Subject: Walking robot kit for schools

Hello,

We sell technology kits to secondary schools and hobby clubs. Teachers ask us for a humanoid that pupils can build and program: a two-legged robot kit with 17 powered axes. We expect to sell 1,000 a year.

It should walk forwards on a classroom floor, squat until its knees are bent to a right angle, lift both arms above its head, wave, and look at least 75 degrees to either side. The hands needn't close, but pupils will hook up to 50 g on each. It is steered from a wireless gamepad and programmed over USB. Please leave at least 12 servo outputs free for pupils' own additions.

The robot must stand in our 420 mm high storage trays and weigh no more than 1.9 kg with its battery. Schools already own chargers for two-cell 7.4 V lithium packs, so keep to that. We need five minutes of walking on a charge, charging without opening the robot, and a pack that a teacher can change with one small screwdriver. The pack must be certified to UN 38.3 for shipping.

It is used indoors, dry, at 10 to 35 °C, by pupils from 12 years up. It will fall over from standing, often. Pupils build it with hand tools and do no soldering.

The complete kit should cost us no more than 320 euros, and tooling no more than 20,000 euros in all. We assemble and pack ourselves. Around us are sheet-metal, press, machining, moulding, casting, printing and coating firms, and we buy electronics and hardware through the usual importers.

Could you send us a design?

Kind regards,
Product manager, school kits

# The design

**Where the seventeen axes go**

One axis turns the head, which leaves sixteen for the limbs. Six to a leg and two to an arm would let the robot turn on the spot, but a two-axis arm can only wave stiffly from the shoulder. I choose five to a leg (hip roll, hip pitch, knee, ankle pitch, ankle roll) and three to an arm (shoulder pitch, shoulder roll, elbow). The price is that there is no leg yaw, so the robot has no clean way to turn.

With 17 actuators against 320 euros, I want one standard hobby servo of 40 × 20 × 40.5 mm throughout. It stalls at 1.5 N m on 7.4 V and turns 180°. I give the knee 190° of travel and shoulder pitch 270°, so those four joints take the 270° version, which stalls at 1.7 N m. These servos are sold by stall torque; I allow 40 % of it for lasting load, 0.6 and 0.68 N m.

**Standing on one leg**

This is the hardest load. The robot weighs 1.7 kg, plus 0.1 kg in the hands. The hip roll axes are 66 mm apart. Taking a leg as 0.37 kg, the standing hip carries 1.06 kg of trunk, head, arms and payload at 33 mm and the free leg at 66 mm: 9.81 × (1.06 × 0.033 + 0.37 × 0.066) = 0.58 N m. That is barely inside 0.6, and swaying sideways moves the free leg further out, which takes it over. Leaning the trunk 14° over the standing leg brings it back to an estimated 0.5 to 0.57 N m, though I expect a short peak near 0.7 while the foot lifts.

The knee is easier. In a right-angle squat each 60 mm shin leans 45°, so half of 17.7 N acts at 42 mm: 0.37 N m against 0.68. On one leg, with the shin leaning 25° in a stride, it is 17.7 × 0.0254 = 0.45 N m. An outstretched arm of 0.16 kg at 60 mm, with 50 g at 128 mm, asks 0.16 N m of the shoulder.

From ankle roll to hip roll the straight leg measures 48 + 60 + 59 + 48 = 215 mm. The legs stand spread by 2°, each ankle 40 mm from the middle. Rolling both legs 10° moves the hips 37 mm sideways, 3 mm short of the standing ankle but over its sole, which reaches 25 mm further in. The foot is 78 × 140 mm, set 14 mm outward of its ankle axis, which leaves 31 mm between the feet. The soles carry rubber for grip. They grip too well to be dragged in from a wide straddle, so a foot may only move while it is lifted.

**Carrying most joints on both sides**

If a bracket held only the driven horn, the whole 0.58 N m roll moment would also bend the output shafts of the pitch joints in that leg. I therefore use servos with a second stub on the rear cover and a free-running horn there. A U-shaped yoke spans both horns, 53 mm apart, and the moment becomes a couple of 0.58 / 0.053 = 11 N. Fourteen joints are carried this way. The head and the two shoulder pitch joints hang on the drive horn alone, since their loads are small.

**One sheet, two dies**

The brackets could be moulded, but each shape would need its own mould out of the 20,000 euros. Folded sheet needs almost none. The servos with their horns come to 1.02 kg and the battery to 0.09 kg; after electrics, wire and screws, under 0.4 kg remains for sheet. In 1 mm steel that sheet would weigh 2.9 times as much and take the robot past 1.9 kg. Half-millimetre steel would still weigh half as much again as 1 mm aluminium and bend more than twice as easily. So every bracket is 1 mm aluminium 5052-H32, powder-coated white.

I repeat shapes where I can. Twelve yokes, two ankle yokes and four servo holders go into each robot, 18,000 pieces a year, and these are worth progressive dies. The ankle yoke is the yoke with two more bolt holes, so it shares the die. The other brackets, plates and covers run at 1,000 or 2,000 a year and are laser-cut and folded. Two yokes bolted back to back and crosswise make a hip or an ankle, with 48 mm between the two axes. A yoke and a holder make a shin or an upper arm, 60 mm from axis to axis.

The thigh holds two servos. Placed in line, two 30 mm tails need 60 mm before there is any gap. I lean them forward by 22° and 42°, which fits them into 59 mm with 2.6 mm between the cases. The knee then goes only 80° past straight, which no movement here needs.

**A trunk that uses its servos as spacers**

A closed tub would be hard to fold and to wire. Instead, a back plate and a chest plate clamp the two hip roll servos, whose 40.5 mm depth sets the spacing. A neck plate and two shoulder plates close the box. Where nuts would be out of reach, self-clinching nuts are pressed into bare holes after coating.

The controller stands on pillars behind the back plate. Its servo plugs reach 33 mm from the plate and their leads need another 5 mm to turn, so the back cover stands on 40 mm pillars. The battery lies in front on a rubber pad. Pad, pack and a 1.5 mm polycarbonate guard take 18 mm of the chest cover's 20 mm.

**Current and cables**

The board has 32 servo channels. I estimate 12 A walking and 20 A with all servos at lasting torque. All stalled, they would ask for 51 A; an estimated 45 milliohm in the path holds that to about 39 A. Leads of 2.5 mm² and a 30 A blade fuse suit this. The slide switch only commands transistors, which cut all drives. Behind the back cover it is no emergency stop, though a joint can trap a pupil's finger. A red stop button on the outside of that cover therefore breaks the switch's command. It latches when struck and is twisted free; the controller must then send the servos no pulses until start is pressed on the gamepad, but that software isn't in the model yet. The button reaches 19 mm in from the cover, which leaves 4 mm to the board. The pack is bought complete with its protection, because loose cells would leave us to certify it.

Four leads run up the outside of each leg in a 6.5 mm spiral wrap, tied at shin and hip. The hip roll lead joins them at the trunk, and they enter the back cover from below. The arm wraps are 5.5 mm and pass through 6 mm side slots. Each wrap is tied to the trunk before its plugs, so no limb pulls on the board's connectors.

**Building and opening it**

Nuts are pressed, pads glued, and the board and the converter's leads soldered before packing. Pupils centre the servos, bolt the crosses and limb frames together while the nuts can be reached, then build each limb from its far end. The trunk is closed round the hip servos, the shoulders go in, and the limbs are hung. The board, plugs and covers come last. The stop button is already in the back cover, and its lead is long enough to be plugged in while the cover hangs off. For a new pack, three screws free the chest cover and two releasable ties free the battery. It charges through its main plug, which hangs outside the covers.

**Against the brief**

- 17 axes: met.
- Walking: to be tested. Hip roll is the tight joint: its moment over a whole step must be worked out, and if 0.6 N m doesn't cover it, the 1.7 N m servo must go there.
- Squat to a right angle: met; the knee bends 110°.
- Arms overhead and waving: met; shoulder pitch goes 200° forward from hanging, of which overhead takes 180°, and the elbow 90° each way.
- Head 75° each way: met, 90°.
- 50 g a hand: met at the shoulder. At the standing hip the estimated 0.5 to 0.57 N m with the trunk leaned over is too close to 0.6 to count as inside, and the lifting peak is over it; to be worked out and tested with the walk.
- Gamepad and USB: the gamepad's receiver plugs onto the board, and the USB socket has its place there but has yet to be drawn; to be tested. Steering is missed, as the robot can't turn cleanly. Before release I must ask the buyer whether walking straight ahead is enough, or whether each arm should give up its elbow for a leg yaw and wave only stiffly. Yaw servos would make the robot taller, so I must first check that it still stands within 420 mm. The model still has the elbows and no leg yaw.
- 12 spare outputs: met, 15.
- Height 420 mm: met, 373 mm standing straight.
- Mass 1.9 kg: met, 1.7 kg with battery.
- 7.4 V pack: met, two cells. I must ask the buyer which plug the schools' chargers have.
- Five minutes' walking: 1.5 Ah / 12 A = 7.5 minutes; to be tested.
- Charging closed, and pack change with one screwdriver: met.
- UN 38.3: to be tested; the pack supplier must show the certificate.
- Indoor use at 10 to 35 °C: to be tested, servo heating above all.
- Falls: to be tested, above all on the back, where the stop button stands out 13 mm.
- Hand tools, no soldering: met.
- Pupils from 12 years up: not shown. A stalled knee presses with 1.7 / 0.024 = 71 N at its yoke's web; if that is more than a child's finger may bear, the gap must be guarded.
- 320 euros and 20,000 euros of tooling: not costed. The common servo, the repeated yoke and having only two forming dies serve them, but quotes must come before release.

One weak spot needs a test before release. There are no brakes, so the robot sinks when it is switched off or stopped; how hard the sinking robot still pinches has to be tested.

Others stay open. There is no balance sensor; if the walk fails without one, the board must get it. The servo headers are unkeyed; resistors protect the processor from a reversed plug, but the servo's survival has to be tried, or the headers shrouded. The arm wrap has only an estimated 7 mm to spare with the arm swung back and raised; if it touches on the first robot, it must be rerouted.

design.py (build123d, millimetres) builds the pieces and their assembly, and ends with product, the parts list, where each made piece names the folder of its shop programs. Its other words: bodies: what moves as one, the first standing still; joins: how the copies of a body hold; joints: a tree, each at 0 in the pose drawn; cables: drawn only; order: each copy with the way it comes from, and how far; show: about six seconds of the product at work; yearly: how many are made in a year; spec: the ratings, loads, sizes and flows of such a product; drives: what moves each axis; tools: tool points with their payload; balances: it walks, flies, swims or balances. Part 1 of 2:

FILE: design.py
"""17-axis servo biped: folded 1 mm aluminium brackets on seventeen double-shaft servos.

The robot faces +y, so its back is toward -y and its right side is +x.
"""

import math
from collections import defaultdict
from functools import cache

from build123d import *


# Sheet
SHEET = 1
BEND_R = 1
FOLD = BEND_R + SHEET  # from the outside of a square bend to where the flat begins
RELIEF = 1  # notches where bends end
CORNER_R = 1
M2_CLEAR, M3_CLEAR, PILOT = 2.2, 3.2, 1.6
M2_LOOSE = 2.6  # where a screw meets its hole across two bends

# Standard 40 x 20 servo: z along the shaft with the drive side up, x toward the tail
NOSE, TAIL, SERVO_W, SERVO_H = 10, 30, 20, 40.5
FACE = SERVO_H / 2
SEAMS = (FACE - 11.5, 10.5 - FACE)
BOSS_D, BOSS_H = 13, 1.2
STUB_D, STUB_H = 6, 5
GROMMET_Z, GROMMET_L = 8.5 - FACE, 4
SPLINE_D, SPLINE_ROOT, SPLINE_TEETH, SPLINE_TOP = 5.9, 5.3, 25, FACE + 4.5  # standard 25T servo spline
HORN_D, HORN_T, HORN_R, HORN_FACE = 20, 4, 7, 26.5
HORN_FLOOR = SPLINE_TOP + 1
HORN_CHAMFER, PILOT_MOUTH = 0.6, 2.3  # lead a yoke's cheek onto the horn, and a screw's point into its pilot
IDLER_HEAD = HORN_FACE - FACE - STUB_H  # a low head, flush with the idler, so that the yoke slides over it
HORN_HOLES = [(HORN_R, 0), (0, HORN_R), (-HORN_R, 0), (0, -HORN_R)]
MOUNT, SQUARE = 20, 7.5  # centre of the mounting holes; half the side of their square on the idler face
DRIVE_NEAR, DRIVE_FAR = (MOUNT - HORN_R, 0), (MOUNT + HORN_R, 0)
DRIVE_SCREWS = [(MOUNT, HORN_R), (MOUNT, -HORN_R), DRIVE_FAR]
IDLER_NEAR = [(MOUNT - SQUARE, SQUARE), (MOUNT - SQUARE, -SQUARE)]
IDLER_FAR = [(MOUNT + SQUARE, SQUARE), (MOUNT + SQUARE, -SQUARE)]
IDLER_SCREWS = IDLER_NEAR + IDLER_FAR

# Yoke and servo holder
BRACKET_W = 23
EDGE = BRACKET_W / 2
YOKE_REACH, HOLDER_REACH = 24, 36  # from the axis to the outside of the web
PLAY = 0.2  # on each side of a servo, for paint and bending; the bracket's screws draw it shut
FORK, YOKE_FORK = FACE + PLAY, HORN_FACE + PLAY  # half the inside of a bracket round a servo's case, and of a yoke round its horns
LIP = 4.5
EYE_D = 8
BOLT = HORN_R * math.sin(math.radians(45))
WEB_BOLTS = [(u * BOLT, v * BOLT) for u in (-1, 1) for v in (-1, 1)]
TIE_HOLE = 14
HORN_ROOM = 11
ANKLE_SETBACK = 2 * BOLT  # the ankle roll yoke sits one row of bolts behind the pitch yoke

# Thigh: both servos lean forward from the line between hip and knee
THIGH, HIP_SERVO_LEAN, KNEE_SERVO_LEAN = 59, 22, 42
THIGH_TOP, THIGH_END = 17, 47.5

# Hand, measured from the elbow axis
HAND_TOP, PALM_TOP, THUMB_ROOT, CHEEK_END, THUMB_TIP, KNUCKLE = 12, 30.5, 43, 49, 62.5, 68.5
THUMB_W = 8.5
PALM_WINDOW = [(34, -8.5), (47, -8.5), (54, 0), (47, 8.5), (34, 8.5)]
PALM_HOLE, PALM_HOLE_D = 61.5, 7.5
FINGER_W, FINGER_ROOT, FINGER_BAR = 6.5, 2.1, 3.5
FINGER_BENDS, FINGER_LENGTHS = (40, 30), (15, 17)

# Foot, from the ankle roll axis: x outward, y forward
FOOT_W, FOOT_L, FOOT_MID = 78, 140, (14, 10)
FOOT_CLIP = (19, 10)
FOOT_HOLES = (61, 120)
DECK = -12.5
RIM_H, RIM_DIP, RIM_DIP_L = 11, 5, 30
WINDOW = (-14, 34)
TOE_TAB_TOP, TAB_EAR = 3, -6
TOE_GUSSET = 5  # widens the toe tab's root, to bear a 30 N knock on the toe
LIP_END = 10  # the window's outer lip stops 10 mm short, to clear the die of that tab
PAD_L, PAD_T, PAD_HALF = 47, 1.5, FOOT_W / 2 - 0.5
ANKLE_HEIGHT = PAD_T + SHEET - DECK

# Trunk, from the middle between the hip roll axes
HIP_X = 33
SHOULDER_Z, SHOULDER_FACE = 74, 58.5
TRUNK_HALF, TRUNK_TOP, WAIST = SHOULDER_FACE + SHEET, 91, 41
PLATE_Y = FACE + SHEET
PELVIS = [(20, -8), (23.5, 6), (30, 12.5), (30, 23.5), (36, 23.5), (36, 12.5), (42, 6.5), (44, 8), (49, 33)]
PELVIS_HOLES = [(-10, -2), (10, -2)]
EAR_IN, EAR_TOP = 43, 98
EAR_SLOT = (49.5, 18, 2.5)
EAR_BOLTS = (54, 13)
SIDE_FLANGE, SIDE_FLANGE_TOP, SIDE_BOLT = 13.5, 89, (51, 46)  # box the shoulder plates to back and chest plate
CLINCH_HOLE, CLINCH_D, CLINCH_H = 4.2, 6.3, 1.5  # M2 and M3 self-clinching nuts for 1 mm sheet, pressed into bare holes after coating
SHELF_Z, SHELF_W, SHELF_L = 37.5, 46, 19
NECK_HALF, NECK_DROP = 40, 13
NECK_FLANGE = 42  # wider than its bend, for the clinch nuts' edge distance
LEAD_X = SHOULDER_FACE - FACE + GROMMET_Z
HEAD_Z = TRUNK_TOP + HORN_FACE

# Covers
COVER_HALF, COVER_GAP, SEAM_GAP = 60, 0.5, 0.4
BACK_PILLAR, BACK_BEVEL, BACK_HEM, BACK_TOP = 40, 45, 32, 92
BACK_FLAT = 41
BACK_SCREWS = [(x, z) for x in (-37, 37) for z in (61.5, 83)]
V_SLOT, V_SLOT_W = [(-30, 57), (0, 46.5), (30, 57)], 1.5
BUTTON_AT, BUTTON_D, BUTTON_NUT_H = (0, 66), 16, 4  # the stop button, above the V
BUTTON_BUSH, BUTTON_BODY, BUTTON_DEPTH = 10, 11, 20  # both depths from the cover's outside
BACK_NOTCH = (60, 12)  # lets the upper leads in
SIDE_SLOT_Z, SIDE_SLOT_L = 62, 26
BACK_SLOT, CHEST_SLOT = (9, 6), (4.25, 4)  # from the cover's edge, wide
CHEST_PILLAR, CHEST_FLAT, CHEST_BEVEL, CHEST_TOP = 20, 47, 40, 93
CHEST_POINT, CHEST_CORNER, CHEST_HEM = 12, 30, 33
CHEST_NECK = (22, 84.5)
CHEST_SCREWS = [(-37, 84), (37, 84), (0, 21)]
PULSE_SLOT, PULSE_SLOT_W = [(-32, 62), (-10, 62), (-5, 71), (5, 53), (10, 62), (32, 62)], 1

# Controller: x as the trunk's, y up, parts toward the back cover
BOARD_W, BOARD_H, BOARD_T, BOARD_R = 66, 52, 1.6, 3
BOARD_Z, BOARD_PILLAR = 61, 15
BOARD_HOLES = [(x, y) for x in (-29, 29) for y in (-22, 22)]
PIN = 2.54  # standard servo plug: ground, plus, signal at 0.1 inch
HEADERS = {"left": (-28, 0, 90, 12), "right": (28, 0, -90, 12), "top": (0, 21, 0, 8)}  # x, y, angle, channels
HEADER_H, PIN_H, PLUG_H = 2.5, 6, 14
TERMINAL_AT, TERMINAL_PITCH = (-17.5, -21.5), 5.08
TERMINAL_W, TERMINAL_H, TERMINAL_ENTRY = 9, 14, 4.5
SOCKET_AT, SOCKET_PITCH = (-1, -19.5), 2.5  # JST XH
SWITCH_AT, SWITCH_PITCH, SWITCH_OFFSET = (16, -19), 4.7, 2.5  # its body lies so much nearer the edge than its pins
USB_X = SWITCH_AT[0] - SWITCH_PITCH / 2  # Micro-B under the switch: a 10.6 x 8.5 plug passes the serial socket by 3
MODULE_SOCKET_AT, SOCKET_FLOOR, SMALL_PLUG_H = (-15, -6), 2, 7.5  # JST XH on the underside
BUTTON_SOCKET_AT = (16, 10)  # JST XH for the stop button
FUSE_AT, FUSE_PINS, FUSE_DRILL = (-15, -12.4), (9.92, 3.4), 1.8
FUSE_HOLDER, FUSE_BODY, FUSE_BLADE = (16, 6.7, 7.4), (10.9, 3.8, 8.8), (2.8, 0.8, 7)  # standard mini blade fuse, ISO 8820-3 type F
BLADE_PITCH = FUSE_BODY[0] - FUSE_BLADE[0]
RECEIVER_AT, RECEIVER_PITCH, RECEIVER = (-17.5, 23.5), 2, (12.4, 22, 1)
WIRED_PARTS = {  # place, pins, pitch, drill
    "Screw terminal": (TERMINAL_AT, 3, TERMINAL_PITCH, 1.7),
    "Serial socket": (SOCKET_AT, 4, SOCKET_PITCH, 1),
    "Power switch": (SWITCH_AT, 3, SWITCH_PITCH, 1.3),
    "Receiver header": (RECEIVER_AT, 6, RECEIVER_PITCH, 0.8),
    "Module socket": (MODULE_SOCKET_AT, 2, SOCKET_PITCH, 1),
    "Button socket": (BUTTON_SOCKET_AT, 2, SOCKET_PITCH, 1),
}

# Battery and step-down module
BATTERY, BATTERY_Z, STRAP_X = (88, 34, 15), 53, 28  # 2S 1500 mAh pack
BATTERY_PAD = (80, 30, 1.5)  # keeps the pouch off the chest plate
STOP_W, STOP_H = 12, 10  # a tab of the chest plate at each end of the pack
STOP_PAD = (STOP_W, 7, BATTERY_PAD[2])  # on each tab
STOP_X = BATTERY[0] / 2 + STOP_PAD[2] + 0.2
STOP_WINDOW = 15  # longer than its tab, to clear the die
GUARD, GUARD_Z = (BATTERY[0], 40, 1.5), 56  # lines the chest cover between its slit and the pack
BATTERY_PLUG = (10, 6.5, 22)
STEP_DOWN, STEP_DOWN_BOLT, SPACER_H = (30, 15, 1.6), (-5, -9), 3

# Ties and wraps
TIE_W, TIE_T, TIE_SLOT = 1.8, 0.8, (3, 1.5)
STRAP_W, STRAP_T = 3.6, 1.1  # the battery's releasable ties
HIP_TIE, SHIN_TIE = 16, TAIL + 2.5  # above the hip pitch and ankle pitch axes
WRAP_D, CORE_D, SUPPLY_D = 6.5, 1.2, 2.8
ARM_WRAP_D, FOOT_WRAP_D = 5.5, 3.8  # thinner, to pass the back cover's slot and the 4.4 left under the ankle yoke's lip at full roll
WRAP_X = YOKE_FORK + SHEET + WRAP_D / 2 + 0.3  # where the ties hold a leg's wrap
PILLAR_FLATS = 3.5
LEG_ANCHOR = Vector(BACK_SCREWS[2][0] + PILLAR_FLATS / 2 + WRAP_D / 2 + 0.5, -46, BACK_SCREWS[2][1])  # a leg's wrap, tied to the lower back pillar
ARM_ANCHOR = Vector(42, -PLATE_Y - ARM_WRAP_D / 2 - 0.2, 70)  # an arm's wrap, tied to the back plate
FEED_ANCHOR = Vector(2 * SHEET + SUPPLY_D - SHELF_W / 2 - 1.5, -11, SHELF_Z + SUPPLY_D / 2 + 0.2)  # the supply leads, tied to the shelf

LEG_SPREAD, THIGH_SWING, SHIN_SWING = 2, -8, 6
SHOULDER_PITCH = {1: -31, -1: -23}
SHOULDER_ROLL = {1: 29, -1: 32}
ELBOW_BEND = {1: -33, -1: -37}
HEAD_TURN = 3


# ---------------------------------------------------------------- sketch and sheet helpers


def outline(points, radius=0, keep=lambda corner: False):
    """A polygon whose corners are rounded, except those that keep() picks."""
    with BuildSketch() as shape:
        Polygon(*points, align=None)
        if radius:
            fillet([v for v in shape.vertices() if not keep(v)], radius)
    face = shape.face()
    return face if face.normal_at().Z > 0 else -face


def both_sides(half):
    """The points of a right half, followed by their mirror images."""
    return half + [(-x, y) for x, y in reversed(half) if x]


def holes(spots, d=M2_CLEAR):
    with Locations(*spots):
        Circle(d / 2, mode=Mode.SUBTRACT)


def slit(points, width):
    """A narrow cut along a line of points."""
    for a, b in zip(points, points[1:]):
        run = Vector(b) - Vector(a)
        with Locations(Vector(a) + run / 2):
            SlotCenterToCenter(run.length, width, rotation=math.degrees(math.atan2(run.Y, run.X)), mode=Mode.SUBTRACT)


def bend(start, end, outward, angle=90):
    """A bend about the line from start to end, swept right-handed from outward. Gives the outside of the flat that follows."""
    start, run, outward = Vector(start), Vector(end) - Vector(start), Vector(outward)
    with BuildSketch(Plane(start, x_dir=outward, z_dir=outward.cross(run))) as section:
        with Locations((BEND_R, 0)):
            Rectangle(SHEET, run.length, align=(Align.MIN, Align.MIN))
    revolve(section.sketch, Axis(start, run), angle)
    outward = outward.rotate(Axis((0, 0, 0), run), angle)
    return Plane(start + outward * FOLD, x_dir=run, z_dir=-outward)


def setback(angle):
    """From the sharp outer corner of a bend to where the flat begins."""
    return FOLD * math.tan(math.radians(angle / 2))


def lipped_web(reach, inside, more_holes=()):
    """The web of a yoke or holder at x = reach, with its two lips and the bends to its cheeks."""
    x, y, z = reach - FOLD, EDGE - FOLD, inside - BEND_R
    with BuildSketch(Plane.YZ.offset(reach - SHEET)) as web:
        Rectangle(2 * y, 2 * z)
        holes([(0, 0)], EYE_D)
        holes([*WEB_BOLTS, (0, TIE_HOLE), (0, -TIE_HOLE), *more_holes])
    extrude(web.sketch, SHEET)
    for s in (1, -1):
        bend((x, s * y, s * z), (x, -s * y, s * z), (1, 0, 0))
        with BuildSketch(bend((x, s * y, -s * z), (x, s * y, s * z), (1, 0, 0))) as lip:
            add(outline([(0, 0), (2 * z, 0), (2 * z, LIP - FOLD), (0, LIP - FOLD)], CORNER_R / 2, lambda v: v.Y == 0))
        extrude(lip.sketch, SHEET)


def round_cheek(centre, reach):
    """A cheek with a round end, an eye and four screw holes."""
    with BuildSketch() as cheek:
        with Locations((centre, 0)):
            Circle(EDGE)
            Rectangle(reach - FOLD - centre, BRACKET_W, align=(Align.MIN, Align.CENTER))
        holes([(centre, 0)], EYE_D)
        holes([(centre + x, y) for x, y in HORN_HOLES])
    return cheek.sketch


def knee_spot(x, y):
    """A point of the knee servo's face, seen in the hip servo's frame; y is forward in both."""
    hip, knee = math.radians(HIP_SERVO_LEAN), math.radians(KNEE_SERVO_LEAN)
    down, forward = THIGH - x * math.cos(knee) + y * math.sin(knee), x * math.sin(knee) + y * math.cos(knee)
    return down * math.cos(hip) + forward * math.sin(hip), forward * math.cos(hip) - down * math.sin(hip)


def header_pins(channels):
    """Ground, plus and signal of each channel; ground lies toward the board's edge."""
    return [((k - (channels - 1) / 2) * PIN, row * PIN) for k in range(channels) for row in (1, 0, -1)]


def in_row(count, pitch):
    return [((k - (count - 1) / 2) * pitch, 0) for k in range(count)]


# ---------------------------------------------------------------- limb brackets


def yoke(more_holes=()):
    with BuildPart() as part:
        lipped_web(YOKE_REACH, YOKE_FORK, more_holes)
        with BuildSketch(Plane.XY.offset(YOKE_FORK), Plane.XY.offset(-YOKE_FORK - SHEET)):
            add(round_cheek(0, YOKE_REACH))
        extrude(amount=SHEET)
    return part.part


@cache
def make_yoke():
    return yoke()


@cache
def make_ankle_yoke():
    return yoke([(s * BOLT, BOLT + ANKLE_SETBACK) for s in (-1, 1)])  # second row of bolts


@cache
def make_servo_holder():
    with BuildPart() as part:
        lipped_web(HOLDER_REACH, FORK)
        with BuildSketch(Plane.XY.offset(FORK)):
            add(round_cheek(MOUNT, HOLDER_REACH))
        extrude(amount=SHEET)
        with BuildSketch(Plane.XY.offset(-FORK - SHEET)):
            near, far = MOUNT - SQUARE - 3, HOLDER_REACH - FOLD
            add(outline([(near, -EDGE), (far, -EDGE), (far, EDGE), (near, EDGE)], CORNER_R, lambda v: v.X == far))
            Circle(HORN_ROOM, mode=Mode.SUBTRACT)
            holes([(MOUNT, 0)], EYE_D)
            holes(IDLER_SCREWS)
        extrude(amount=SHEET)
    return part.part


KNEE_DRIVE_SCREWS = [DRIVE_FAR, (MOUNT, -HORN_R)]


@cache
def make_thigh_bracket():
    """In the hip servo's frame. Both cheeks carry the holes of both servo faces, so one piece fits either leg."""
    lean, back, front = math.radians(HIP_SERVO_LEAN), -SERVO_W / 2, EDGE - FOLD
    end = lambda y: (THIGH_END + y * math.sin(lean)) / math.cos(lean)
    with BuildPart() as part:
        with BuildSketch(Plane.XY.offset(FORK), Plane.XY.offset(-FORK - SHEET)):
            add(outline([(THIGH_TOP, back), (end(back), back), (end(front), front), (THIGH_TOP, front)], 2 * CORNER_R, lambda v: v.Y == front))
            holes(DRIVE_SCREWS + IDLER_FAR)
            holes([knee_spot(*p) for p in KNEE_DRIVE_SCREWS + IDLER_FAR])
        extrude(amount=SHEET)
        z = FORK - BEND_R
        bend((THIGH_TOP, front, z), (end(front), front, z), (0, 1, 0))
        with BuildSketch(Plane.XZ.offset(-EDGE)):
            with Locations((THIGH_TOP, 0)):
                Rectangle(end(front) - THIGH_TOP, 2 * z, align=(Align.MIN, Align.CENTER))
        extrude(amount=SHEET)
        bend((end(front), front, -z), (THIGH_TOP, front, -z), (0, 1, 0))
    return part.part


@cache
def make_hand():
    """In the elbow servo's frame, the back of the hand toward +y. One piece fits either arm."""
    y, z, side, inner = EDGE - FOLD, FORK - BEND_R, FORK + SHEET, -SERVO_W / 2
    knuckle, thumb = KNUCKLE - setback(FINGER_BENDS[0]), inner + THUMB_W
    with BuildPart() as part:
        with BuildSketch(Plane.XY.offset(FORK), Plane.XY.offset(-FORK - SHEET)):
            edge = [(HAND_TOP, inner), (THUMB_TIP - THUMB_W / 2, inner), (THUMB_TIP - THUMB_W / 2, thumb), (THUMB_ROOT, thumb), (CHEEK_END, y - 1), (CHEEK_END, y)]
            edge += [(PALM_TOP - RELIEF, y), (PALM_TOP - RELIEF, EDGE - 0.5), (HAND_TOP, EDGE - 0.5)]
            add(outline(edge, CORNER_R, lambda v: v.X > HAND_TOP))
            with Locations((THUMB_TIP - THUMB_W / 2, inner + THUMB_W / 2)):
                Circle(THUMB_W / 2)
            with Locations((PALM_TOP - RELIEF / 2, y)):
                Circle(RELIEF / 2, mode=Mode.SUBTRACT)
            holes(DRIVE_SCREWS + IDLER_FAR)
        extrude(amount=SHEET)
        bend((PALM_TOP, y, z), (CHEEK_END, y, z), (0, 1, 0))
        bend((CHEEK_END, y, -z), (PALM_TOP, y, -z), (0, 1, 0))
        with BuildSketch(Plane.XZ.offset(-EDGE)):
            half = [(PALM_TOP, z), (CHEEK_END + RELIEF, z), (CHEEK_END + RELIEF, side), (knuckle, side)]
            add(outline(half + [(u, -v) for u, v in reversed(half)]))
            holes([(CHEEK_END + RELIEF / 2, s * z) for s in (-1, 1)], RELIEF)
            add(outline(PALM_WINDOW, CORNER_R / 2), mode=Mode.SUBTRACT)
            holes([(PALM_HOLE, 0)], PALM_HOLE_D)
        extrude(amount=SHEET)
        width, (first, second) = 2 * side, FINGER_LENGTHS
        pitch = (width - FINGER_W) / 3
        slots = [(FINGER_W + k * pitch, (k + 1) * pitch) for k in range(3)]
        fingers = bend((knuckle, y, side), (knuckle, y, -side), (0, 1, 0), FINGER_BENDS[0])
        with BuildSketch(fingers):
            Rectangle(width, first, align=(Align.MIN, Align.MIN))
            for a, b in slots:
                add(outline([(a, FINGER_ROOT), (b, FINGER_ROOT), (b, first), (a, first)], CORNER_R, lambda v: v.Y == first), mode=Mode.SUBTRACT)
        extrude(amount=SHEET)
        for k in (3, 2, 1, 0):
            tips = bend(*(fingers.from_local_coords((k * pitch + u, first, FOLD)) for u in (0, FINGER_W)), -fingers.z_dir, FINGER_BENDS[1])
        with BuildSketch(tips):
            add(outline([(0, 0), (width, 0), (width, second), (0, second)], CORNER_R, lambda v: v.Y == 0))
            for a, b in slots:
                add(outline([(a, 0), (b, 0), (b, second - FINGER_BAR), (a, second - FINGER_BAR)], CORNER_R, lambda v: v.Y == 0), mode=Mode.SUBTRACT)
        extrude(amount=SHEET)
    return part.part


TOE_SCREWS = [DRIVE_NEAR, (MOUNT, -HORN_R), DRIVE_FAR]


def sole(half_width):
    """The foot's plan about its middle: a rectangle with clipped corners."""
    clip_x, clip_y = FOOT_CLIP
    return both_sides([(FOOT_W / 2 - clip_x, -FOOT_L / 2), (half_width, clip_y - FOOT_L / 2), (half_width, FOOT_L / 2 - clip_y), (FOOT_W / 2 - clip_x, FOOT_L / 2)])


@cache
def make_right_foot():
    """Two rims, two servo tabs and two lips stand up from the plate; tabs and lips come out of its window."""
    (mid_x, mid_y), z = FOOT_MID, DECK + BEND_R
    half, rim, root = FOOT_W / 2 - FOLD, FOOT_L / 2 - FOOT_CLIP[1], FORK + FOLD
    inner_x, lip_x, lip_y = WINDOW[0] - FOLD, WINDOW[1] + FOLD, root - 2 * RELIEF
    with BuildPart() as part:
        with BuildSketch(Plane.XY.offset(DECK - SHEET)):
            with Locations(FOOT_MID):
                add(outline(sole(half), 2 * CORNER_R, lambda v: abs(v.X) == half))
                with GridLocations(*FOOT_HOLES, 2, 2):
                    Circle(M2_CLEAR / 2, mode=Mode.SUBTRACT)
            add(outline([(inner_x, -root), (lip_x, -root), (lip_x, root), (inner_x, root)]), mode=Mode.SUBTRACT)
            holes([(-NOSE - RELIEF, s * root) for s in (1, -1)], 2 * RELIEF)
            holes([((TAIL + TOE_GUSSET + lip_x) / 2, root)], lip_x - TAIL - TOE_GUSSET)
        extrude(amount=SHEET)
        for s in (1, -1):
            x = mid_x + s * half
            with BuildSketch(bend((x, mid_y + s * rim, z), (x, mid_y - s * rim, z), (0, 0, -1))):
                high, low = RIM_H - FOLD, RIM_H - FOLD - RIM_DIP
                with Locations((rim, 0)):
                    add(outline(both_sides([(rim, 0), (rim - high, high), (RIM_DIP_L / 2 + RIM_DIP, high), (RIM_DIP_L / 2, low)]), CORNER_R, lambda v: v.Y == 0))
            extrude(amount=SHEET)
        for x, start, end in ((lip_x, -lip_y, LIP_END), (inner_x, lip_y, -lip_y)):
            with BuildSketch(bend((x, start, z), (x, end, z), (0, 0, -1))):
                add(outline([(0, 0), (abs(end - start), 0), (abs(end - start), LIP - FOLD), (0, LIP - FOLD)], CORNER_R, lambda v: v.Y == 0))
            extrude(amount=SHEET)
        heel, toe = [(TAIL, z), (TAIL, SERVO_W / 2)], [(TAIL + TOE_GUSSET, z), (TAIL, z + TOE_GUSSET), (TAIL, TOE_TAB_TOP)]
        for s, outer, screws in ((-1, heel, IDLER_SCREWS), (1, toe, TOE_SCREWS)):
            ends = [(-NOSE, s * root, z), (outer[0][0], s * root, z)]
            bend(*ends[::-s], (0, 0, -1))
            with BuildSketch(Plane.XZ.offset(-s * (FORK + SHEET / 2) - SHEET / 2)):
                inner = MOUNT - SQUARE - 3
                edge = [(-NOSE, z), *outer, (inner, outer[-1][1]), (inner, -4), (inner - 5, -9), (5 - NOSE, -9), (2 - NOSE, TAB_EAR), (-NOSE, TAB_EAR)]
                add(outline(edge, CORNER_R, lambda v: v.Y == z))
                holes(screws)
            extrude(amount=SHEET)
    return part.part


@cache
def make_left_foot():
    with BuildPart() as part:
        add(make_right_foot())
        mirror(about=Plane.YZ, mode=Mode.REPLACE)
    return part.part


@cache
def make_sole_pad():
    with BuildPart() as part:
        with BuildSketch():
            add(outline(sole(PAD_HALF), 2 * CORNER_R))
            with Locations((0, FOOT_L / 2 - PAD_L)):
                Rectangle(FOOT_W, FOOT_L, align=(Align.CENTER, Align.MAX), mode=Mode.SUBTRACT)
        extrude(amount=PAD_T)
    return part.part


# ---------------------------------------------------------------- trunk

PILLAR_SPOTS = [(x, BOARD_Z + y) for x, y in BOARD_HOLES]


def trunk_plate():
    """The shape that back and chest plate share; it carries the holes of both faces of the hip roll servos."""
    with BuildSketch() as plate:
        add(outline(both_sides([*PELVIS, (TRUNK_HALF, WAIST), (TRUNK_HALF, TRUNK_TOP)]), CORNER_R / 2))
        holes([(s * HIP_X + y, x) for s in (-1, 1) for x, y in DRIVE_SCREWS + IDLER_SCREWS])
        holes(PELVIS_HOLES + CHEST_SCREWS[2:])
        holes(both_sides([SIDE_BOLT]), M2_LOOSE)
    return plate.sketch


@cache
def make_back_plate():
    """The flap out of the cable window is the shelf for the step-down module."""
    y, sill = BEND_R - FACE, SHELF_Z - FOLD
    with BuildPart() as part:
        with BuildSketch(Plane.XZ.offset(FACE)):
            add(trunk_plate())
            with Locations((0, sill)):
                Rectangle(SHELF_W + 2 * RELIEF, SHELF_L + 4, align=(Align.CENTER, Align.MIN), mode=Mode.SUBTRACT)
            holes([(s * (SHELF_W + RELIEF) / 2, sill) for s in (-1, 1)], RELIEF)
            holes(BACK_SCREWS)
            holes(PILLAR_SPOTS, M3_CLEAR)
            with Locations((0, ARM_ANCHOR.Z)), GridLocations(2 * ARM_ANCHOR.X, ARM_WRAP_D + TIE_T + 0.4, 2, 2):
                SlotOverall(*TIE_SLOT, mode=Mode.SUBTRACT)
        extrude(amount=SHEET)
        half = SHELF_W / 2
        bend((half, y, sill), (-half, y, sill), (0, -1, 0))
        with BuildSketch(Plane.XY.offset(SHELF_Z - SHEET)):
            add(outline([(-half, y), (half, y), (half, y + SHELF_L), (-half, y + SHELF_L)], CORNER_R, lambda v: v.Y == y))
            holes([STEP_DOWN_BOLT], M3_CLEAR)
            with Locations((2 * FEED_ANCHOR.X + half + TIE_T / 2, FEED_ANCHOR.Y)):
                SlotOverall(*TIE_SLOT, rotation=90, mode=Mode.SUBTRACT)
        extrude(amount=SHEET)
    return part.part


@cache
def make_chest_plate():
    """The battery lies between two tabs that are folded out of it."""
    root, y, half, window = STOP_X + FOLD, PLATE_Y + BEND_R, STOP_W / 2, STOP_WINDOW
    with BuildPart() as part:
        bend((root, y, BATTERY_Z + half), (root, y, BATTERY_Z - half), (0, -1, 0))
        with BuildSketch(Plane.YZ.offset(STOP_X)), Locations((0, BATTERY_Z)):
            add(outline([(y, -half), (FACE + STOP_H, -half), (FACE + STOP_H, half), (y, half)], 2 * CORNER_R, lambda v: v.X == y))
        extrude(amount=SHEET)
        mirror(about=Plane.YZ)
        with BuildSketch(Plane.XZ.offset(-PLATE_Y)):
            add(trunk_plate())
            holes(CHEST_SCREWS[:2], M2_LOOSE)
            with Locations((0, BATTERY_Z)):
                with GridLocations(2 * root - window, 0, 2, 1):
                    Rectangle(window, STOP_W + 2 * RELIEF, mode=Mode.SUBTRACT)
                with GridLocations(2 * root, STOP_W + RELIEF, 2, 2):
                    Circle(RELIEF / 2, mode=Mode.SUBTRACT)
                with GridLocations(2 * STRAP_X, BATTERY[1] + 2, 2, 2):
                    SlotOverall(6, 2, mode=Mode.SUBTRACT)  # for the battery's ties
        extrude(amount=SHEET)
    return part.part


@cache
def make_neck_plate():
    """A channel between the trunk plates; the studs of the upper pillars go into clinch nuts in its flanges. Its ends step up to two ears that carry the shoulder plates."""
    y, z, wide, root = FACE - FOLD, TRUNK_TOP - FOLD, FACE - 0.25, EAR_IN - BEND_R
    with BuildPart() as part:
        bend((root, -wide, TRUNK_TOP + BEND_R), (root, wide, TRUNK_TOP + BEND_R), (1, 0, 0))
        with BuildSketch(Plane.YZ.offset(EAR_IN)), Locations((0, TRUNK_TOP + BEND_R)):
            Rectangle(2 * wide, EAR_TOP - FOLD - TRUNK_TOP - BEND_R, align=(Align.CENTER, Align.MIN))
        extrude(amount=SHEET)
        bend((EAR_IN + FOLD, -wide, EAR_TOP - FOLD), (EAR_IN + FOLD, wide, EAR_TOP - FOLD), (-1, 0, 0))
        with BuildSketch(Plane.XY.offset(EAR_TOP - SHEET)):
            add(outline([(EAR_IN + FOLD, -wide), (TRUNK_HALF, -wide), (TRUNK_HALF, wide), (EAR_IN + FOLD, wide)], CORNER_R, lambda v: v.X < TRUNK_HALF))
            holes([(EAR_BOLTS[0], s * EAR_BOLTS[1]) for s in (-1, 1)])
            with Locations((EAR_SLOT[0], 0)):
                SlotOverall(*EAR_SLOT[1:], rotation=90, mode=Mode.SUBTRACT)
        extrude(amount=SHEET)
        mirror(about=Plane.YZ)
        with BuildSketch(Plane.XY.offset(TRUNK_TOP - SHEET)):
            Rectangle(2 * root, 2 * wide)
            with GridLocations(0, 2 * (y + FOLD), 1, 2):
                Rectangle(2 * (NECK_HALF + RELIEF), 2 * FOLD, mode=Mode.SUBTRACT)
            with GridLocations(2 * NECK_HALF + RELIEF, 2 * y, 2, 2):
                Circle(RELIEF / 2, mode=Mode.SUBTRACT)
            holes([(0, 0)], EYE_D)
            holes(HORN_HOLES)
            with GridLocations(2 * LEAD_X, 0, 2, 1):
                RectangleRounded(11, 20, CORNER_R, mode=Mode.SUBTRACT)
        extrude(amount=SHEET)
        for s, studs in ((1, CHEST_SCREWS), (-1, BACK_SCREWS + PILLAR_SPOTS)):
            bend((s * NECK_HALF, s * y, z), (-s * NECK_HALF, s * y, z), (0, 0, 1))
            with BuildSketch(Plane.XZ.offset(-s * (FACE - SHEET / 2) - SHEET / 2)):  # flanges
                low = TRUNK_TOP - NECK_DROP
                edge = [(NECK_FLANGE, low), (NECK_FLANGE, z - RELIEF), (NECK_HALF, z - RELIEF), (NECK_HALF, z)]
                add(outline(both_sides(edge), CORNER_R, lambda v: abs(v.X) == NECK_HALF))
                holes([p for p in studs if p[1] > low], CLINCH_HOLE)
            extrude(amount=SHEET)
    return part.part


@cache
def make_shoulder_plate():
    """On the drive face of the shoulder pitch servo, in that servo's frame: x points down."""
    half, low = FACE - FOLD, SHOULDER_Z - WAIST
    top = SHOULDER_Z - (EAR_TOP - SHEET)
    bolt_z = FACE - (SHOULDER_FACE - EAR_BOLTS[0])
    with BuildPart() as part:
        with BuildSketch(Plane.XY.offset(FACE)):
            add(outline([(top + FOLD, -half), (low, -half), (low, half), (top + FOLD, half)]))
            point = HORN_ROOM + 3.5
            window = [(point - HORN_ROOM, HORN_ROOM), (-5, HORN_ROOM), (-HORN_ROOM, 5)]
            add(outline([(point, 0), *window, *((x, -y) for x, y in reversed(window))], CORNER_R), mode=Mode.SUBTRACT)
            holes(DRIVE_SCREWS)
        extrude(amount=SHEET)
        z = FACE - BEND_R
        bend((top + FOLD, half, z), (top + FOLD, -half, z), (0, 0, 1))
        with BuildSketch(Plane.YZ.offset(top)):
            add(outline([(-half, bolt_z - 4), (half, bolt_z - 4), (half, z), (-half, z)], CORNER_R, lambda v: v.Y == z))
            holes([(s * EAR_BOLTS[1], bolt_z) for s in (-1, 1)], M2_LOOSE)
        extrude(amount=SHEET)
        high, inner = SHOULDER_Z - SIDE_FLANGE_TOP, PLATE_Y - SIDE_FLANGE
        for s in (1, -1):
            bend(*[(low, s * half, z), (high, s * half, z)][::s], (0, 0, 1))
            with BuildSketch(Plane.XZ.offset(-s * (FACE - SHEET / 2) - SHEET / 2)):
                add(outline([(high, inner), (low, inner), (low, z), (high, z)], CORNER_R, lambda v: v.Y == z))
                holes([(SHOULDER_Z - SIDE_BOLT[1], FACE - SHOULDER_FACE + SIDE_BOLT[0])], CLINCH_HOLE)
            extrude(amount=SHEET)
    return part.part


def cover_wing(flat, bevel, depth, corner, hem, top, slot):
    """The bevel and the slotted side at +x of a cover whose face lies on y = 0 and whose sides run to +y."""
    slant = (COVER_HALF - flat) / math.cos(math.radians(bevel)) - setback(bevel) - setback(90 - bevel)
    side = depth - (COVER_HALF - flat) * math.tan(math.radians(bevel)) - setback(90 - bevel)
    x, rise, tall = flat - setback(bevel), hem - corner, top - hem
    root = top + SEAM_GAP - BEND_R  # level with the start of the roof's bend
    facet = bend((x, FOLD, corner), (x, FOLD, root), (0, -1, 0), bevel)
    with BuildSketch(facet) as shape:
        add(outline([(0, 0), (root - corner, 0), (rise + tall, RELIEF), (rise + tall, slant), (rise, slant)]))
    extrude(shape.sketch, SHEET)
    wall = bend(*(facet.from_local_coords((u, slant, FOLD)) for u in (rise, rise + tall)), -facet.z_dir, 90 - bevel)
    with BuildSketch(wall) as shape:
        add(outline([(0, 0), (tall, 0), (tall, side), (0, side)], 3 * CORNER_R, lambda v: v.Y == 0 or v.X > 0))
        with Locations((SIDE_SLOT_Z - hem, side - slot[0])):
            SlotOverall(SIDE_SLOT_L, slot[1], mode=Mode.SUBTRACT)
    extrude(shape.sketch, SHEET)


def cover_roof(inner, flat, bevel, depth):
    """Plan of the flap that lies over the wing at +x, from its bend outward."""
    root, slope, free = flat - setback(bevel) - RELIEF, math.tan(math.radians(bevel)), FOLD + RELIEF
    return [(inner, FOLD), (root, FOLD), (root, free), (flat + free / slope, free), (COVER_HALF, (COVER_HALF - flat) * slope), (COVER_HALF, depth)]


@cache
def make_back_cover():
    depth, x, z = BACK_PILLAR + SHEET - COVER_GAP, BACK_FLAT - setback(BACK_BEVEL), BACK_TOP - FOLD
    with BuildPart() as part:
        cover_wing(BACK_FLAT, BACK_BEVEL, depth, BACK_HEM, BACK_HEM, BACK_TOP - SHEET - SEAM_GAP, BACK_SLOT)
        mirror(about=Plane.YZ)
        with BuildSketch(Plane.XZ.offset(-SHEET)):
            add(outline(both_sides([(x, BACK_HEM), (x, z)])))
            holes([(s * (x - RELIEF / 2), z) for s in (-1, 1)], RELIEF)
            holes(BACK_SCREWS)
            holes([BUTTON_AT], BUTTON_D + 0.2)
            slit(V_SLOT, V_SLOT_W)
        extrude(amount=SHEET)
        bend((x - RELIEF, FOLD, z), (RELIEF - x, FOLD, z), (0, -1, 0))
        with BuildSketch(Plane.XY.offset(BACK_TOP - SHEET)):
            notch = [(BACK_NOTCH[0] / 2, depth), (BACK_NOTCH[0] / 2, depth - BACK_NOTCH[1])]
            add(outline(both_sides(cover_roof(0, BACK_FLAT, BACK_BEVEL, depth)[1:] + notch), CORNER_R, lambda v: v.Y < depth / 2))
        extrude(amount=SHEET)
    return part.part


@cache
def make_chest_cover():
    """Built like the back cover, and turned round when it is fitted."""
    depth, x, z = CHEST_PILLAR + SHEET - COVER_GAP, CHEST_FLAT - setback(CHEST_BEVEL), CHEST_TOP - FOLD
    with BuildPart() as part:
        cover_wing(CHEST_FLAT, CHEST_BEVEL, depth, CHEST_CORNER, CHEST_HEM, CHEST_TOP - SHEET - SEAM_GAP, CHEST_SLOT)
        bend((x - RELIEF, FOLD, z), (CHEST_NECK[0], FOLD, z), (0, -1, 0))
        with BuildSketch(Plane.XY.offset(CHEST_TOP - SHEET)):
            add(outline(cover_roof(CHEST_NECK[0], CHEST_FLAT, CHEST_BEVEL, depth) + [(CHEST_NECK[0], depth)], CORNER_R, lambda v: v.Y < depth / 2))
        extrude(amount=SHEET)
        mirror(about=Plane.YZ)
        with BuildSketch(Plane.XZ.offset(-SHEET)):
            add(outline(both_sides([(0, CHEST_POINT), (x, CHEST_CORNER), (x, z), (CHEST_NECK[0], z), (0, CHEST_NECK[1])]), 2 * CORNER_R, lambda v: abs(v.X) > 1))
            holes([(s * (x - RELIEF / 2), z) for s in (-1, 1)], RELIEF)
            holes(CHEST_SCREWS)
            slit(PULSE_SLOT, PULSE_SLOT_W)
        extrude(amount=SHEET)
    return part.part


def liner(length, width, thickness):
    with BuildPart() as part:
        with BuildSketch():
            RectangleRounded(length, width, 2 * CORNER_R)
        extrude(amount=thickness)
    return part.part


@cache
def make_battery_pad():
    return liner(*BATTERY_PAD)


@cache
def make_stop_pad():
    return liner(*STOP_PAD)


@cache
def make_battery_guard():
    return liner(*GUARD)


def header_place(name):
    x, y, angle, _ = HEADERS[name]
    return Pos(x, y, BOARD_T) * Rot(0, 0, angle)


def header_holes(name):
    return [tuple((header_place(name) * Pos(*pin)).position)[:2] for pin in header_pins(HEADERS[name][3])]


FUSE_HOLES = [(u * FUSE_PINS[0] / 2, v * FUSE_PINS[1] / 2) for u in (-1, 1) for v in (-1, 1)]


@cache
def make_controller_board():
    with BuildPart() as part:
        with BuildSketch():
            RectangleRounded(BOARD_W, BOARD_H, BOARD_R)
            holes(BOARD_HOLES, M3_CLEAR)
            for name in HEADERS:
                holes(header_holes(name), 1)
            for (x, y), count, pitch, d in WIRED_PARTS.values():
                holes([(x + u, y) for u, _ in in_row(count, pitch)], d)
            holes([(FUSE_AT[0] + x, FUSE_AT[1] + y) for x, y in FUSE_HOLES], FUSE_DRILL)
        extrude(amount=BOARD_T)
    return part.part


# ---------------------------------------------------------------- bought: servo and horns

ON_FLOOR = (Align.CENTER, Align.CENTER, Align.MIN)
HANGING = (Align.CENTER, Align.CENTER, Align.MAX)


def spline(tight=0):
    radii = ((SPLINE_D - tight) / 2, (SPLINE_ROOT - tight) / 2)
    return outline([Vector(radii[k % 2], 0).rotate(Axis.Z, 180 * k / SPLINE_TEETH) for k in range(2 * SPLINE_TEETH)])


def cross_recess(top, span, depth, spots=((0, 0),)):
    with BuildSketch(Plane.XY.offset(top)) as cross, Locations(*spots):
        Rectangle(span, span / 4)
        Rectangle(span / 4, span)
    extrude(cross.sketch, -depth, mode=Mode.SUBTRACT)


@cache
def make_servo_case():
    """Three-part case; motor, four spur stages, two ball bearings, potentiometer and driver are inside the unit."""
    middle, length = (TAIL - NOSE) / 2, TAIL + NOSE
    corners = [(middle + u * (length / 2 - 2.5), v * (SERVO_W / 2 - 2.5)) for u in (-1, 1) for v in (-1, 1)]
    with BuildPart() as part:
        with BuildSketch(), Locations((middle, 0)):
            RectangleRounded(length, SERVO_W, 1.5)
        extrude(amount=FACE, both=True)
        chamfer(part.edges().group_by(Axis.Z)[0] + part.edges().group_by(Axis.Z)[-1], 0.5)
        with BuildSketch(*(Plane.XY.offset(z) for z in SEAMS)), Locations((middle, 0)):
            Rectangle(length + 1, SERVO_W + 1)
            RectangleRounded(length - 0.5, SERVO_W - 0.5, 1.25, mode=Mode.SUBTRACT)
        extrude(amount=0.2, both=True, mode=Mode.SUBTRACT)
        with BuildSketch(Plane.XY.offset(FACE)):
            with Locations(*[(x + math.copysign(1, x), y + math.copysign(1, y)) for x, y in corners]):
                RectangleRounded(6.6, 6.6, 2.3)
        extrude(amount=-2.5, mode=Mode.SUBTRACT)
        with Locations(*[(x, y, FACE - 2.5) for x, y in corners]):
            Cylinder(1.8, 1.6, align=ON_FLOOR)  # heads of the four case screws
        chamfer(part.edges().filter_by(GeomType.CIRCLE).filter_by_position(Axis.Z, FACE - 1, FACE - 0.8), 0.5)
        cross_recess(FACE - 0.9, 2.1, 0.9, corners)
        with Locations((0, 0, FACE)):
            Cylinder(BOSS_D / 2, BOSS_H, align=ON_FLOOR)
        with Locations((0, 0, -FACE)):
            Cylinder(BOSS_D / 2, BOSS_H, align=HANGING)
            Cylinder(STUB_D / 2, STUB_H, align=HANGING)
        chamfer(part.edges().sort_by(Axis.Z)[0], 0.3)
        with Locations((-NOSE, 0, GROMMET_Z)):
            Box(2, 7, 4.5)
            Box(2 * GROMMET_L, 5.5, 3)
        with Locations((0, 0, FACE + BOSS_H)):
            Hole(3.05, 8)
        with Locations(*[(x, y, FACE) for x, y in DRIVE_SCREWS + [DRIVE_NEAR]]):
            Cylinder(PILOT / 2, 5, align=HANGING, mode=Mode.SUBTRACT)
        with Locations(*[(x, y, -FACE) for x, y in IDLER_SCREWS]):
            Cylinder(PILOT / 2, 5, align=ON_FLOOR, mode=Mode.SUBTRACT)
        with Locations((0, 0, -FACE - STUB_H)):
            Cylinder(1.2, 7, align=ON_FLOOR, mode=Mode.SUBTRACT)
    return part.part


@cache
def make_servo_output():
    with BuildPart() as part:
        with Locations((0, 0, FACE + BOSS_H + 0.1)):
            Cylinder(3, 8, align=HANGING)
        with BuildSketch(Plane.XY.offset(SPLINE_TOP)):
            add(spline())
        extrude(amount=FACE + BOSS_H - SPLINE_TOP)
        with Locations((0, 0, SPLINE_TOP)):
            Cylinder(1.5, 7, align=HANGING, mode=Mode.SUBTRACT)
    return part.part

def horn_body(hub_d):
    """Disc and hub, with four pilot holes for the yoke's screws."""
    with Locations((0, 0, HORN_FACE)):
        disc = Cylinder(HORN_D / 2, HORN_T, align=HANGING)
    chamfer(disc.edges().filter_by(GeomType.CIRCLE), HORN_CHAMFER)
    with Locations((0, 0, HORN_FACE)):
        Cylinder(hub_d / 2, HORN_FACE - FACE - BOSS_H - 0.1, align=HANGING)
    with Locations(*[(x, y, HORN_FACE) for x, y in HORN_HOLES]):
        CounterSinkHole(PILOT / 2, PILOT_MOUTH / 2, HORN_T, 90)


@cache
def make_drive_horn():
    with BuildPart() as part:
        horn_body(9)
        with BuildSketch(Plane.XY.offset(SPLINE_TOP)):
            add(spline(tight=0.06))
        extrude(amount=-5, mode=Mode.SUBTRACT)
        with Locations((0, 0, HORN_FACE)):
            CounterBoreHole(M3_CLEAR / 2, 3.25, HORN_FACE - HORN_FLOOR)
    return part.part


@cache
def make_idler_horn():
    with BuildPart() as part:
        horn_body(10)
        with Locations((0, 0, HORN_FACE)):
            CounterBoreHole(STUB_D / 2 + 0.05, 3.75, IDLER_HEAD + 0.1)
        with Locations((HORN_D / 2, 0, HORN_FACE)):
            Hole(0.75)  # a notch under the yoke's cheek, in line with a pilot: it clocks the horn
    return part.part


# ---------------------------------------------------------------- bought: fasteners


@cache
def pan_screw(d, length, head_d, head_h, point=0, flange_d=0):
    """Cross-recessed pan head; a tapping screw has a point."""
    r, rim = d / 2, head_d / 2
    with BuildPart() as part:
        with BuildSketch(Plane.XZ):
            with BuildLine():
                tip = [(0.2 * r, -length), (r, point - length)] if point else [(0.75 * r, -length), (r, 0.25 * r - length)]
                edge = (rim, 0.45 * head_h)
                flange = [(flange_d / 2, 0), (flange_d / 2, edge[1])] if flange_d else [(rim, 0)]
                Polyline((0.55 * rim, head_h), (0, head_h), (0, -length), *tip, (r, 0), *flange, edge)
                RadiusArc(edge, (0.55 * rim, head_h), -0.6 * rim)
            make_face()
        revolve(axis=Axis.Z)
        cross_recess(head_h, 0.58 * head_d, 0.6 * head_h)
    return part.part


@cache
def nut(d, flats, height):
    with BuildPart() as part:
        with BuildSketch():
            RegularPolygon(flats / 2, 6, major_radius=False)
            Circle(d / 2, mode=Mode.SUBTRACT)
        extrude(amount=height)
    return part.part


@cache
def clinch_nut(d):
    with BuildPart() as part:
        Cylinder(CLINCH_D / 2, CLINCH_H, align=ON_FLOOR)
        Cylinder(CLINCH_HOLE / 2 + 0.02, SHEET - 0.03, align=HANGING)
        Hole(d / 2)
    return part.part


@cache
def make_spacer():
    with BuildPart() as part:
        Cylinder(3.5, SPACER_H, align=ON_FLOOR)
        Cylinder(M3_CLEAR / 2, SPACER_H, align=ON_FLOOR, mode=Mode.SUBTRACT)
    return part.part


STUD, TAPPED = 6, 8


@cache
def pillar(d, flats, length):
    """Hexagon spacer on z = 0, with a stud below and a tapped hole at the top."""
    with BuildPart() as part:
        with BuildSketch():
            RegularPolygon(flats / 2, 6, major_radius=False)
        extrude(amount=length)
        Cylinder(d / 2, STUD, align=HANGING)
        with Locations((0, 0, length)):
            Cylinder(d / 2, TAPPED, align=HANGING, mode=Mode.SUBTRACT)
    return part.part


def cable_tie(loop, radius, head, width=TIE_W, thick=TIE_T):
    """A closed tie: loop is its inside, head the middle of its lock."""
    with BuildPart() as part:
        inside = outline(loop, radius)
        with BuildSketch():
            add(inside)
            offset(amount=thick)
            add(inside, mode=Mode.SUBTRACT)
        extrude(amount=width / 2, both=True)
        with Locations(head):
            Box(4, 4, width + 2.2)
    return part.part


@cache
def cheek_tie(inside):
    """Round a cheek, which lies from y = 0 to 1 at that distance from the leg's middle, and round the wrap outside it."""
    x, out = EDGE + 0.2, WRAP_X + WRAP_D / 2 + 0.2 - inside
    return cable_tie([(-x, 0), (x, 0), (x, SHEET + 0.2), (2.5, out), (-2.5, out), (-x, SHEET + 0.2)], 0.2, (0, out + 2.2))


@cache
def make_arm_tie():
    """Through the tie holes of two joined webs, round their lips and the wrap."""
    x, out = LIP, EDGE + ARM_WRAP_D + 0.5
    return cable_tie([(-x, TIE_T / 2), (x, TIE_T / 2), (x, out - 2), (2, out), (-2, out), (-x, out - 2)], 1, (0, out + 2.2))


@cache
def make_battery_tie():
    """Round the battery and through the chest plate, whose outside is y = 0. A trigger on its lock opens it, so it stays in the plate when the pack is changed."""
    x, top = BATTERY[1] / 2 + 0.2, BATTERY_PAD[2] + BATTERY[2]
    with BuildPart() as part:
        add(cable_tie([(-x, -SHEET), (x, -SHEET), (x, top), (-x, top)], 0.2, (x + 2.2, top / 2), STRAP_W, STRAP_T))
        with Locations((x + 3.5, top / 2 + 4)):
            Box(1, 5, STRAP_W)
    return part.part


@cache
def make_pillar_tie():
    """Aslant round a back pillar, at the origin, and the leg's wrap that crosses it."""
    slant = lambda d: d / 2 / math.cos(math.radians(45)) + TIE_W / 2
    near, middle = PILLAR_FLATS / 2 / math.cos(math.radians(30)), LEG_ANCHOR.X - BACK_SCREWS[2][0]
    far = middle + WRAP_D / 2 + 0.2
    half = [(-near, 1.2), (-near / 2, slant(PILLAR_FLATS) + 0.1), (middle - 1, slant(WRAP_D) + 0.2), (middle + 2, slant(WRAP_D) + 0.2), (far, 2.5)]
    return cable_tie([(x, -y) for x, y in half] + half[::-1], 0.5, (far + 2.2, 0))


@cache
def plate_tie(width, height):
    """Through a plate whose face is y = 0, and round the leads that lie on it."""
    x, top = width / 2, height + 0.4
    return cable_tie([(-x, -SHEET), (x, -SHEET), (x, top - 1), (x - 1, top), (1 - x, top), (-x, top - 1)], 0.2, (0, top + 2.2))


# ---------------------------------------------------------------- bought: electrics


def solder_pins(spots, side, above=0):
    with BuildSketch(Plane.XY.offset(-BOARD_T - 1.4)) as pins, Locations(*spots):
        Rectangle(side, side)
    extrude(pins.sketch, BOARD_T + 1.5 + above)


@cache
def servo_header(channels):
    with BuildPart() as part:
        Box(channels * PIN, 3 * PIN, HEADER_H, align=ON_FLOOR)
        solder_pins(header_pins(channels), 0.64, HEADER_H + PIN_H)
    return part.part


@cache
def make_servo_plug():
    with BuildPart() as part:
        Box(PIN - 0.1, 3 * PIN + 0.2, PLUG_H, align=ON_FLOOR)
        chamfer(part.edges().filter_by(Axis.Z).group_by(Axis.X)[-1], 0.5)
        with Locations(*header_pins(1)):
            Box(0.6, 0.6, PLUG_H, align=ON_FLOOR, mode=Mode.SUBTRACT)
        with Locations((0, 0, PLUG_H)):
            Box(1.6, 2 * PIN + 1.6, PLUG_H - PIN_H, align=HANGING, mode=Mode.SUBTRACT)  # the crimped ends go in here
    return part.part


@cache
def make_screw_terminal():
    ways = in_row(3, TERMINAL_PITCH)
    with BuildPart() as part:
        with BuildSketch(Plane.YZ):
            add(outline(both_sides([(TERMINAL_W / 2, 0), (TERMINAL_W / 2, 2 * TERMINAL_ENTRY), (2.8, TERMINAL_H)])))
        extrude(amount=1.5 * TERMINAL_PITCH, both=True)
        with Locations(*[(x, 0, TERMINAL_H) for x, _ in ways]):
            Cylinder(1.9, 1.5, align=HANGING, mode=Mode.SUBTRACT)
        cross_recess(TERMINAL_H - 1.5, 2.8, 1, ways)
        with Locations(*[(x, -TERMINAL_W / 2, TERMINAL_ENTRY) for x, _ in ways]):
            Box(3.6, TERMINAL_W, 4.4, mode=Mode.SUBTRACT)
        solder_pins(ways, 1.1)
    return part.part


@cache
def make_serial_socket():
    with BuildPart() as part:
        with Locations((0, -4, 0)):
            Box(12.4, 11.5, 6, align=ON_FLOOR)
        with Locations((0, -7, 3)):
            Box(10.8, 7, 4.4, mode=Mode.SUBTRACT)
        with Locations((-3.2, -8, 6), (3.2, -8, 6)):
            Box(1.2, 5, 2, mode=Mode.SUBTRACT)
        solder_pins(in_row(4, SOCKET_PITCH), 0.64)
    return part.part


@cache
def make_module_socket():
    with BuildPart() as part:
        Box(7.4, 5.75, 7, align=ON_FLOOR)
        with Locations((0, 0, SOCKET_FLOOR)):
            Box(5.9, 4.3, 7, align=ON_FLOOR, mode=Mode.SUBTRACT)
        solder_pins(in_row(2, SOCKET_PITCH), 0.64, PIN_H)
    return part.part


@cache
def small_plug(ways):
    """JST XH."""
    with BuildPart() as part:
        Box(ways * SOCKET_PITCH + 0.7, 4.1, SMALL_PLUG_H, align=ON_FLOOR)
        with Locations(*in_row(ways, SOCKET_PITCH)):
            Box(0.6, 0.6, SMALL_PLUG_H, align=ON_FLOOR, mode=Mode.SUBTRACT)
        with Locations(*[(x, y, SMALL_PLUG_H) for x, y in in_row(ways, SOCKET_PITCH)]):
            Box(1.8, 2.4, SMALL_PLUG_H + SOCKET_FLOOR - PIN_H, align=HANGING, mode=Mode.SUBTRACT)
    return part.part


@cache
def make_power_switch():
    with BuildPart() as part:
        with Locations((0, -SWITCH_OFFSET)):
            Box(16, 7, 7, align=ON_FLOOR)
            with Locations((0, 0, 7)):
                Box(8, 3.6, 1, mode=Mode.SUBTRACT)
            with Locations((2, 0, 6.5)):
                Box(3.5, 3.2, 5.5, align=ON_FLOOR)
        solder_pins(in_row(3, SWITCH_PITCH), 0.8)
    return part.part


@cache
def make_stop_button():
    """Its flange stands on z = 0. The mushroom head latches when struck and is twisted free; bush and body pass through the cover's hole."""
    with BuildPart() as part:
        Cylinder(10, 2, align=ON_FLOOR)
        Cylinder(6, 8, align=ON_FLOOR)
        with Locations((0, 0, 7)):
            Cylinder(12, 6, align=ON_FLOOR)
        fillet(part.edges().sort_by(Axis.Z)[-1], 2)
        Cylinder(BUTTON_D / 2, BUTTON_BUSH, align=HANGING)
        with Locations((0, 0, -BUTTON_BUSH)):
            Box(BUTTON_BODY, BUTTON_BODY, BUTTON_DEPTH - BUTTON_BUSH, align=HANGING)
    return part.part


@cache
def make_fuse_holder():
    width, thick, length = FUSE_BLADE
    with BuildPart() as part:
        Box(*FUSE_HOLDER, align=ON_FLOOR)
        with Locations((0, 0, FUSE_HOLDER[2])), GridLocations(BLADE_PITCH, 0, 2, 1):
            Box(width, thick - 0.04, length, align=HANGING, mode=Mode.SUBTRACT)
        solder_pins(FUSE_HOLES, 1.2)
    return part.part


@cache
def make_fuse():
    with BuildPart() as part:
        Box(*FUSE_BODY, align=ON_FLOOR)
        with GridLocations(BLADE_PITCH, 0, 2, 1):
            Box(*FUSE_BLADE, align=HANGING)
    return part.part


@cache
def make_receiver_header():
    with BuildPart() as part:
        Box(6 * RECEIVER_PITCH, RECEIVER_PITCH, HEADER_H, align=ON_FLOOR)
        solder_pins(in_row(6, RECEIVER_PITCH), 0.5, HEADER_H + 3.5)
    return part.part


@cache
def make_gamepad_receiver():
    """A small radio board on a six-pin socket."""
    width, length, thick = RECEIVER
    socket_w, socket_h = 2.4, 4.3
    with BuildPart() as part:
        Box(width, socket_w, socket_h, align=ON_FLOOR)
        with Locations(*in_row(6, RECEIVER_PITCH)):
            Box(0.46, 0.46, 4, align=ON_FLOOR, mode=Mode.SUBTRACT)
        with Locations((0, (socket_w - length) / 2, socket_h)):
            Box(*RECEIVER, align=ON_FLOOR)
            Box(5, 5, thick + 0.9, align=ON_FLOOR)
    return part.part


@cache
def make_battery():
    with BuildPart() as part:
        Box(*BATTERY, align=ON_FLOOR)
        fillet(part.edges(), 2.5)
    return part.part


@cache
def make_step_down_module():
    """About its bolt hole: a small board with a shielded converter, which passes its input through when that falls to 5 V."""
    with BuildPart() as part:
        with BuildSketch():
            with Locations((STEP_DOWN[0] / 2 - 5, 0)):
                RectangleRounded(*STEP_DOWN[:2], 1)
            holes([(0, 0)], M3_CLEAR)
        extrude(amount=STEP_DOWN[2])
        with Locations((11, 0, STEP_DOWN[2])):
            Box(12.2, 12.2, 3.75, align=ON_FLOOR)
    return part.part


@cache
def make_battery_plug():
    """The mated two-pole plug and socket of the battery lead, along z: a hood, a grip rib at each end, and a rocking latch."""
    width, thick, length = BATTERY_PLUG
    with BuildPart() as part:
        Box(*BATTERY_PLUG)
        Box(width + 1, thick + 1, 7)
        with Locations((0, 0, length / 2 - 0.5), (0, 0, 0.5 - length / 2)):
            Box(width + 1, thick + 1, 1)
        with Locations((0, thick / 2 + 1, 0)):
            Box(4, 1, 2)
        with Locations((0, thick / 2 + 2, -1)):
            Box(4, 1, 12)
    return part.part


# ---------------------------------------------------------------- the skeleton

X, Y, Z = Vector(1, 0, 0), Vector(0, 1, 0), Vector(0, 0, 1)
SIDES = {1: "right", -1: "left"}
SHOULDER_X = SHOULDER_FACE - FACE + HORN_FACE + YOKE_REACH
CROSS, LIMB = 2 * YOKE_REACH, YOKE_REACH + HOLDER_REACH


def limb_frames(s):
    """Each link's frame in the trunk's: its origin on the joint that moves it, z up along the limb."""
    hip = Pos(s * HIP_X, 0, 0) * Rot(0, -s * LEG_SPREAD, 0)
    thigh = hip * Pos(0, 0, -CROSS) * Rot(THIGH_SWING, 0, 0)
    shin = thigh * Pos(0, 0, -THIGH) * Rot(SHIN_SWING - THIGH_SWING, 0, 0)
    ankle = shin * Pos(0, 0, -LIMB) * Rot(-SHIN_SWING, 0, 0)
    foot = ankle * Pos(0, -ANKLE_SETBACK, -CROSS) * Rot(0, s * LEG_SPREAD, 0)
    shoulder = Pos(s * SHOULDER_X, 0, SHOULDER_Z) * Rot(SHOULDER_PITCH[s], 0, 0)
    upper_arm = shoulder * Rot(0, -s * SHOULDER_ROLL[s], 0)
    forearm = upper_arm * Pos(0, 0, -LIMB) * Rot(0, -s * ELBOW_BEND[s], 0)
    frames = {"hip": hip, "thigh": thigh, "shin": shin, "ankle": ankle, "foot": foot, "shoulder": shoulder, "upper arm": upper_arm, "forearm": forearm}
    return {f"{SIDES[s]} {link}": at for link, at in frames.items()}


TRUNK = Pos(0, 0, ANKLE_HEIGHT - limb_frames(1)["right foot"].position.Z)
LINKS = {"trunk": TRUNK, "head": TRUNK * Pos(0, 0, HEAD_Z) * Rot(0, 0, HEAD_TURN)}
LINKS |= {link: TRUNK * at for s in SIDES for link, at in limb_frames(s).items()}

# ---------------------------------------------------------------- copies, joints and order of assembly

places, bodies = defaultdict(list), {link: [] for link in LINKS}
joins, joints, drives, groups, servos = [], [], [], [], {}
FLIP = Rot(180, 0, 0)
STALL = {"Servo": 1.5, "Wide servo": 1.7}  # N m at 7.4 V; the wide one turns 270 degrees
LASTING, NO_LOAD_SPEED = 0.4, 375


def frame(link, x_dir=X, z_dir=Z, origin=(0, 0, 0)):
    return LINKS[link] * Plane(origin, x_dir=x_dir, z_dir=z_dir).location


def point(at, spot=(0, 0, 0)):
    return [round(v, 3) for v in (at * Pos(*spot)).position]


def way(at, direction):
    return [round(v, 5) for v in (at * Pos(direction)).position - at.position]


def copy(piece, link, at):
    places[piece].append(at)
    bodies[link].append(name := f"{piece}-{len(places[piece])}")
    return name


def put(copies, at=None, direction=Z, travel=20):
    step = {"put": copies if isinstance(copies, list) else [copies]}
    return step | {"from": way(at, direction), "travel": travel} if at else step


def group(name, steps):
    """Builds these aside, and gives the name by which they are put in."""
    groups.append({"group": name, "steps": steps})
    return f"@{name}"


def fasten(piece, link, face, spots=((0, 0),)):
    """Screws, nuts or pillars on a face whose z points away from the work."""
    return put([copy(piece, link, face * Pos(*spot)) for spot in spots], face)
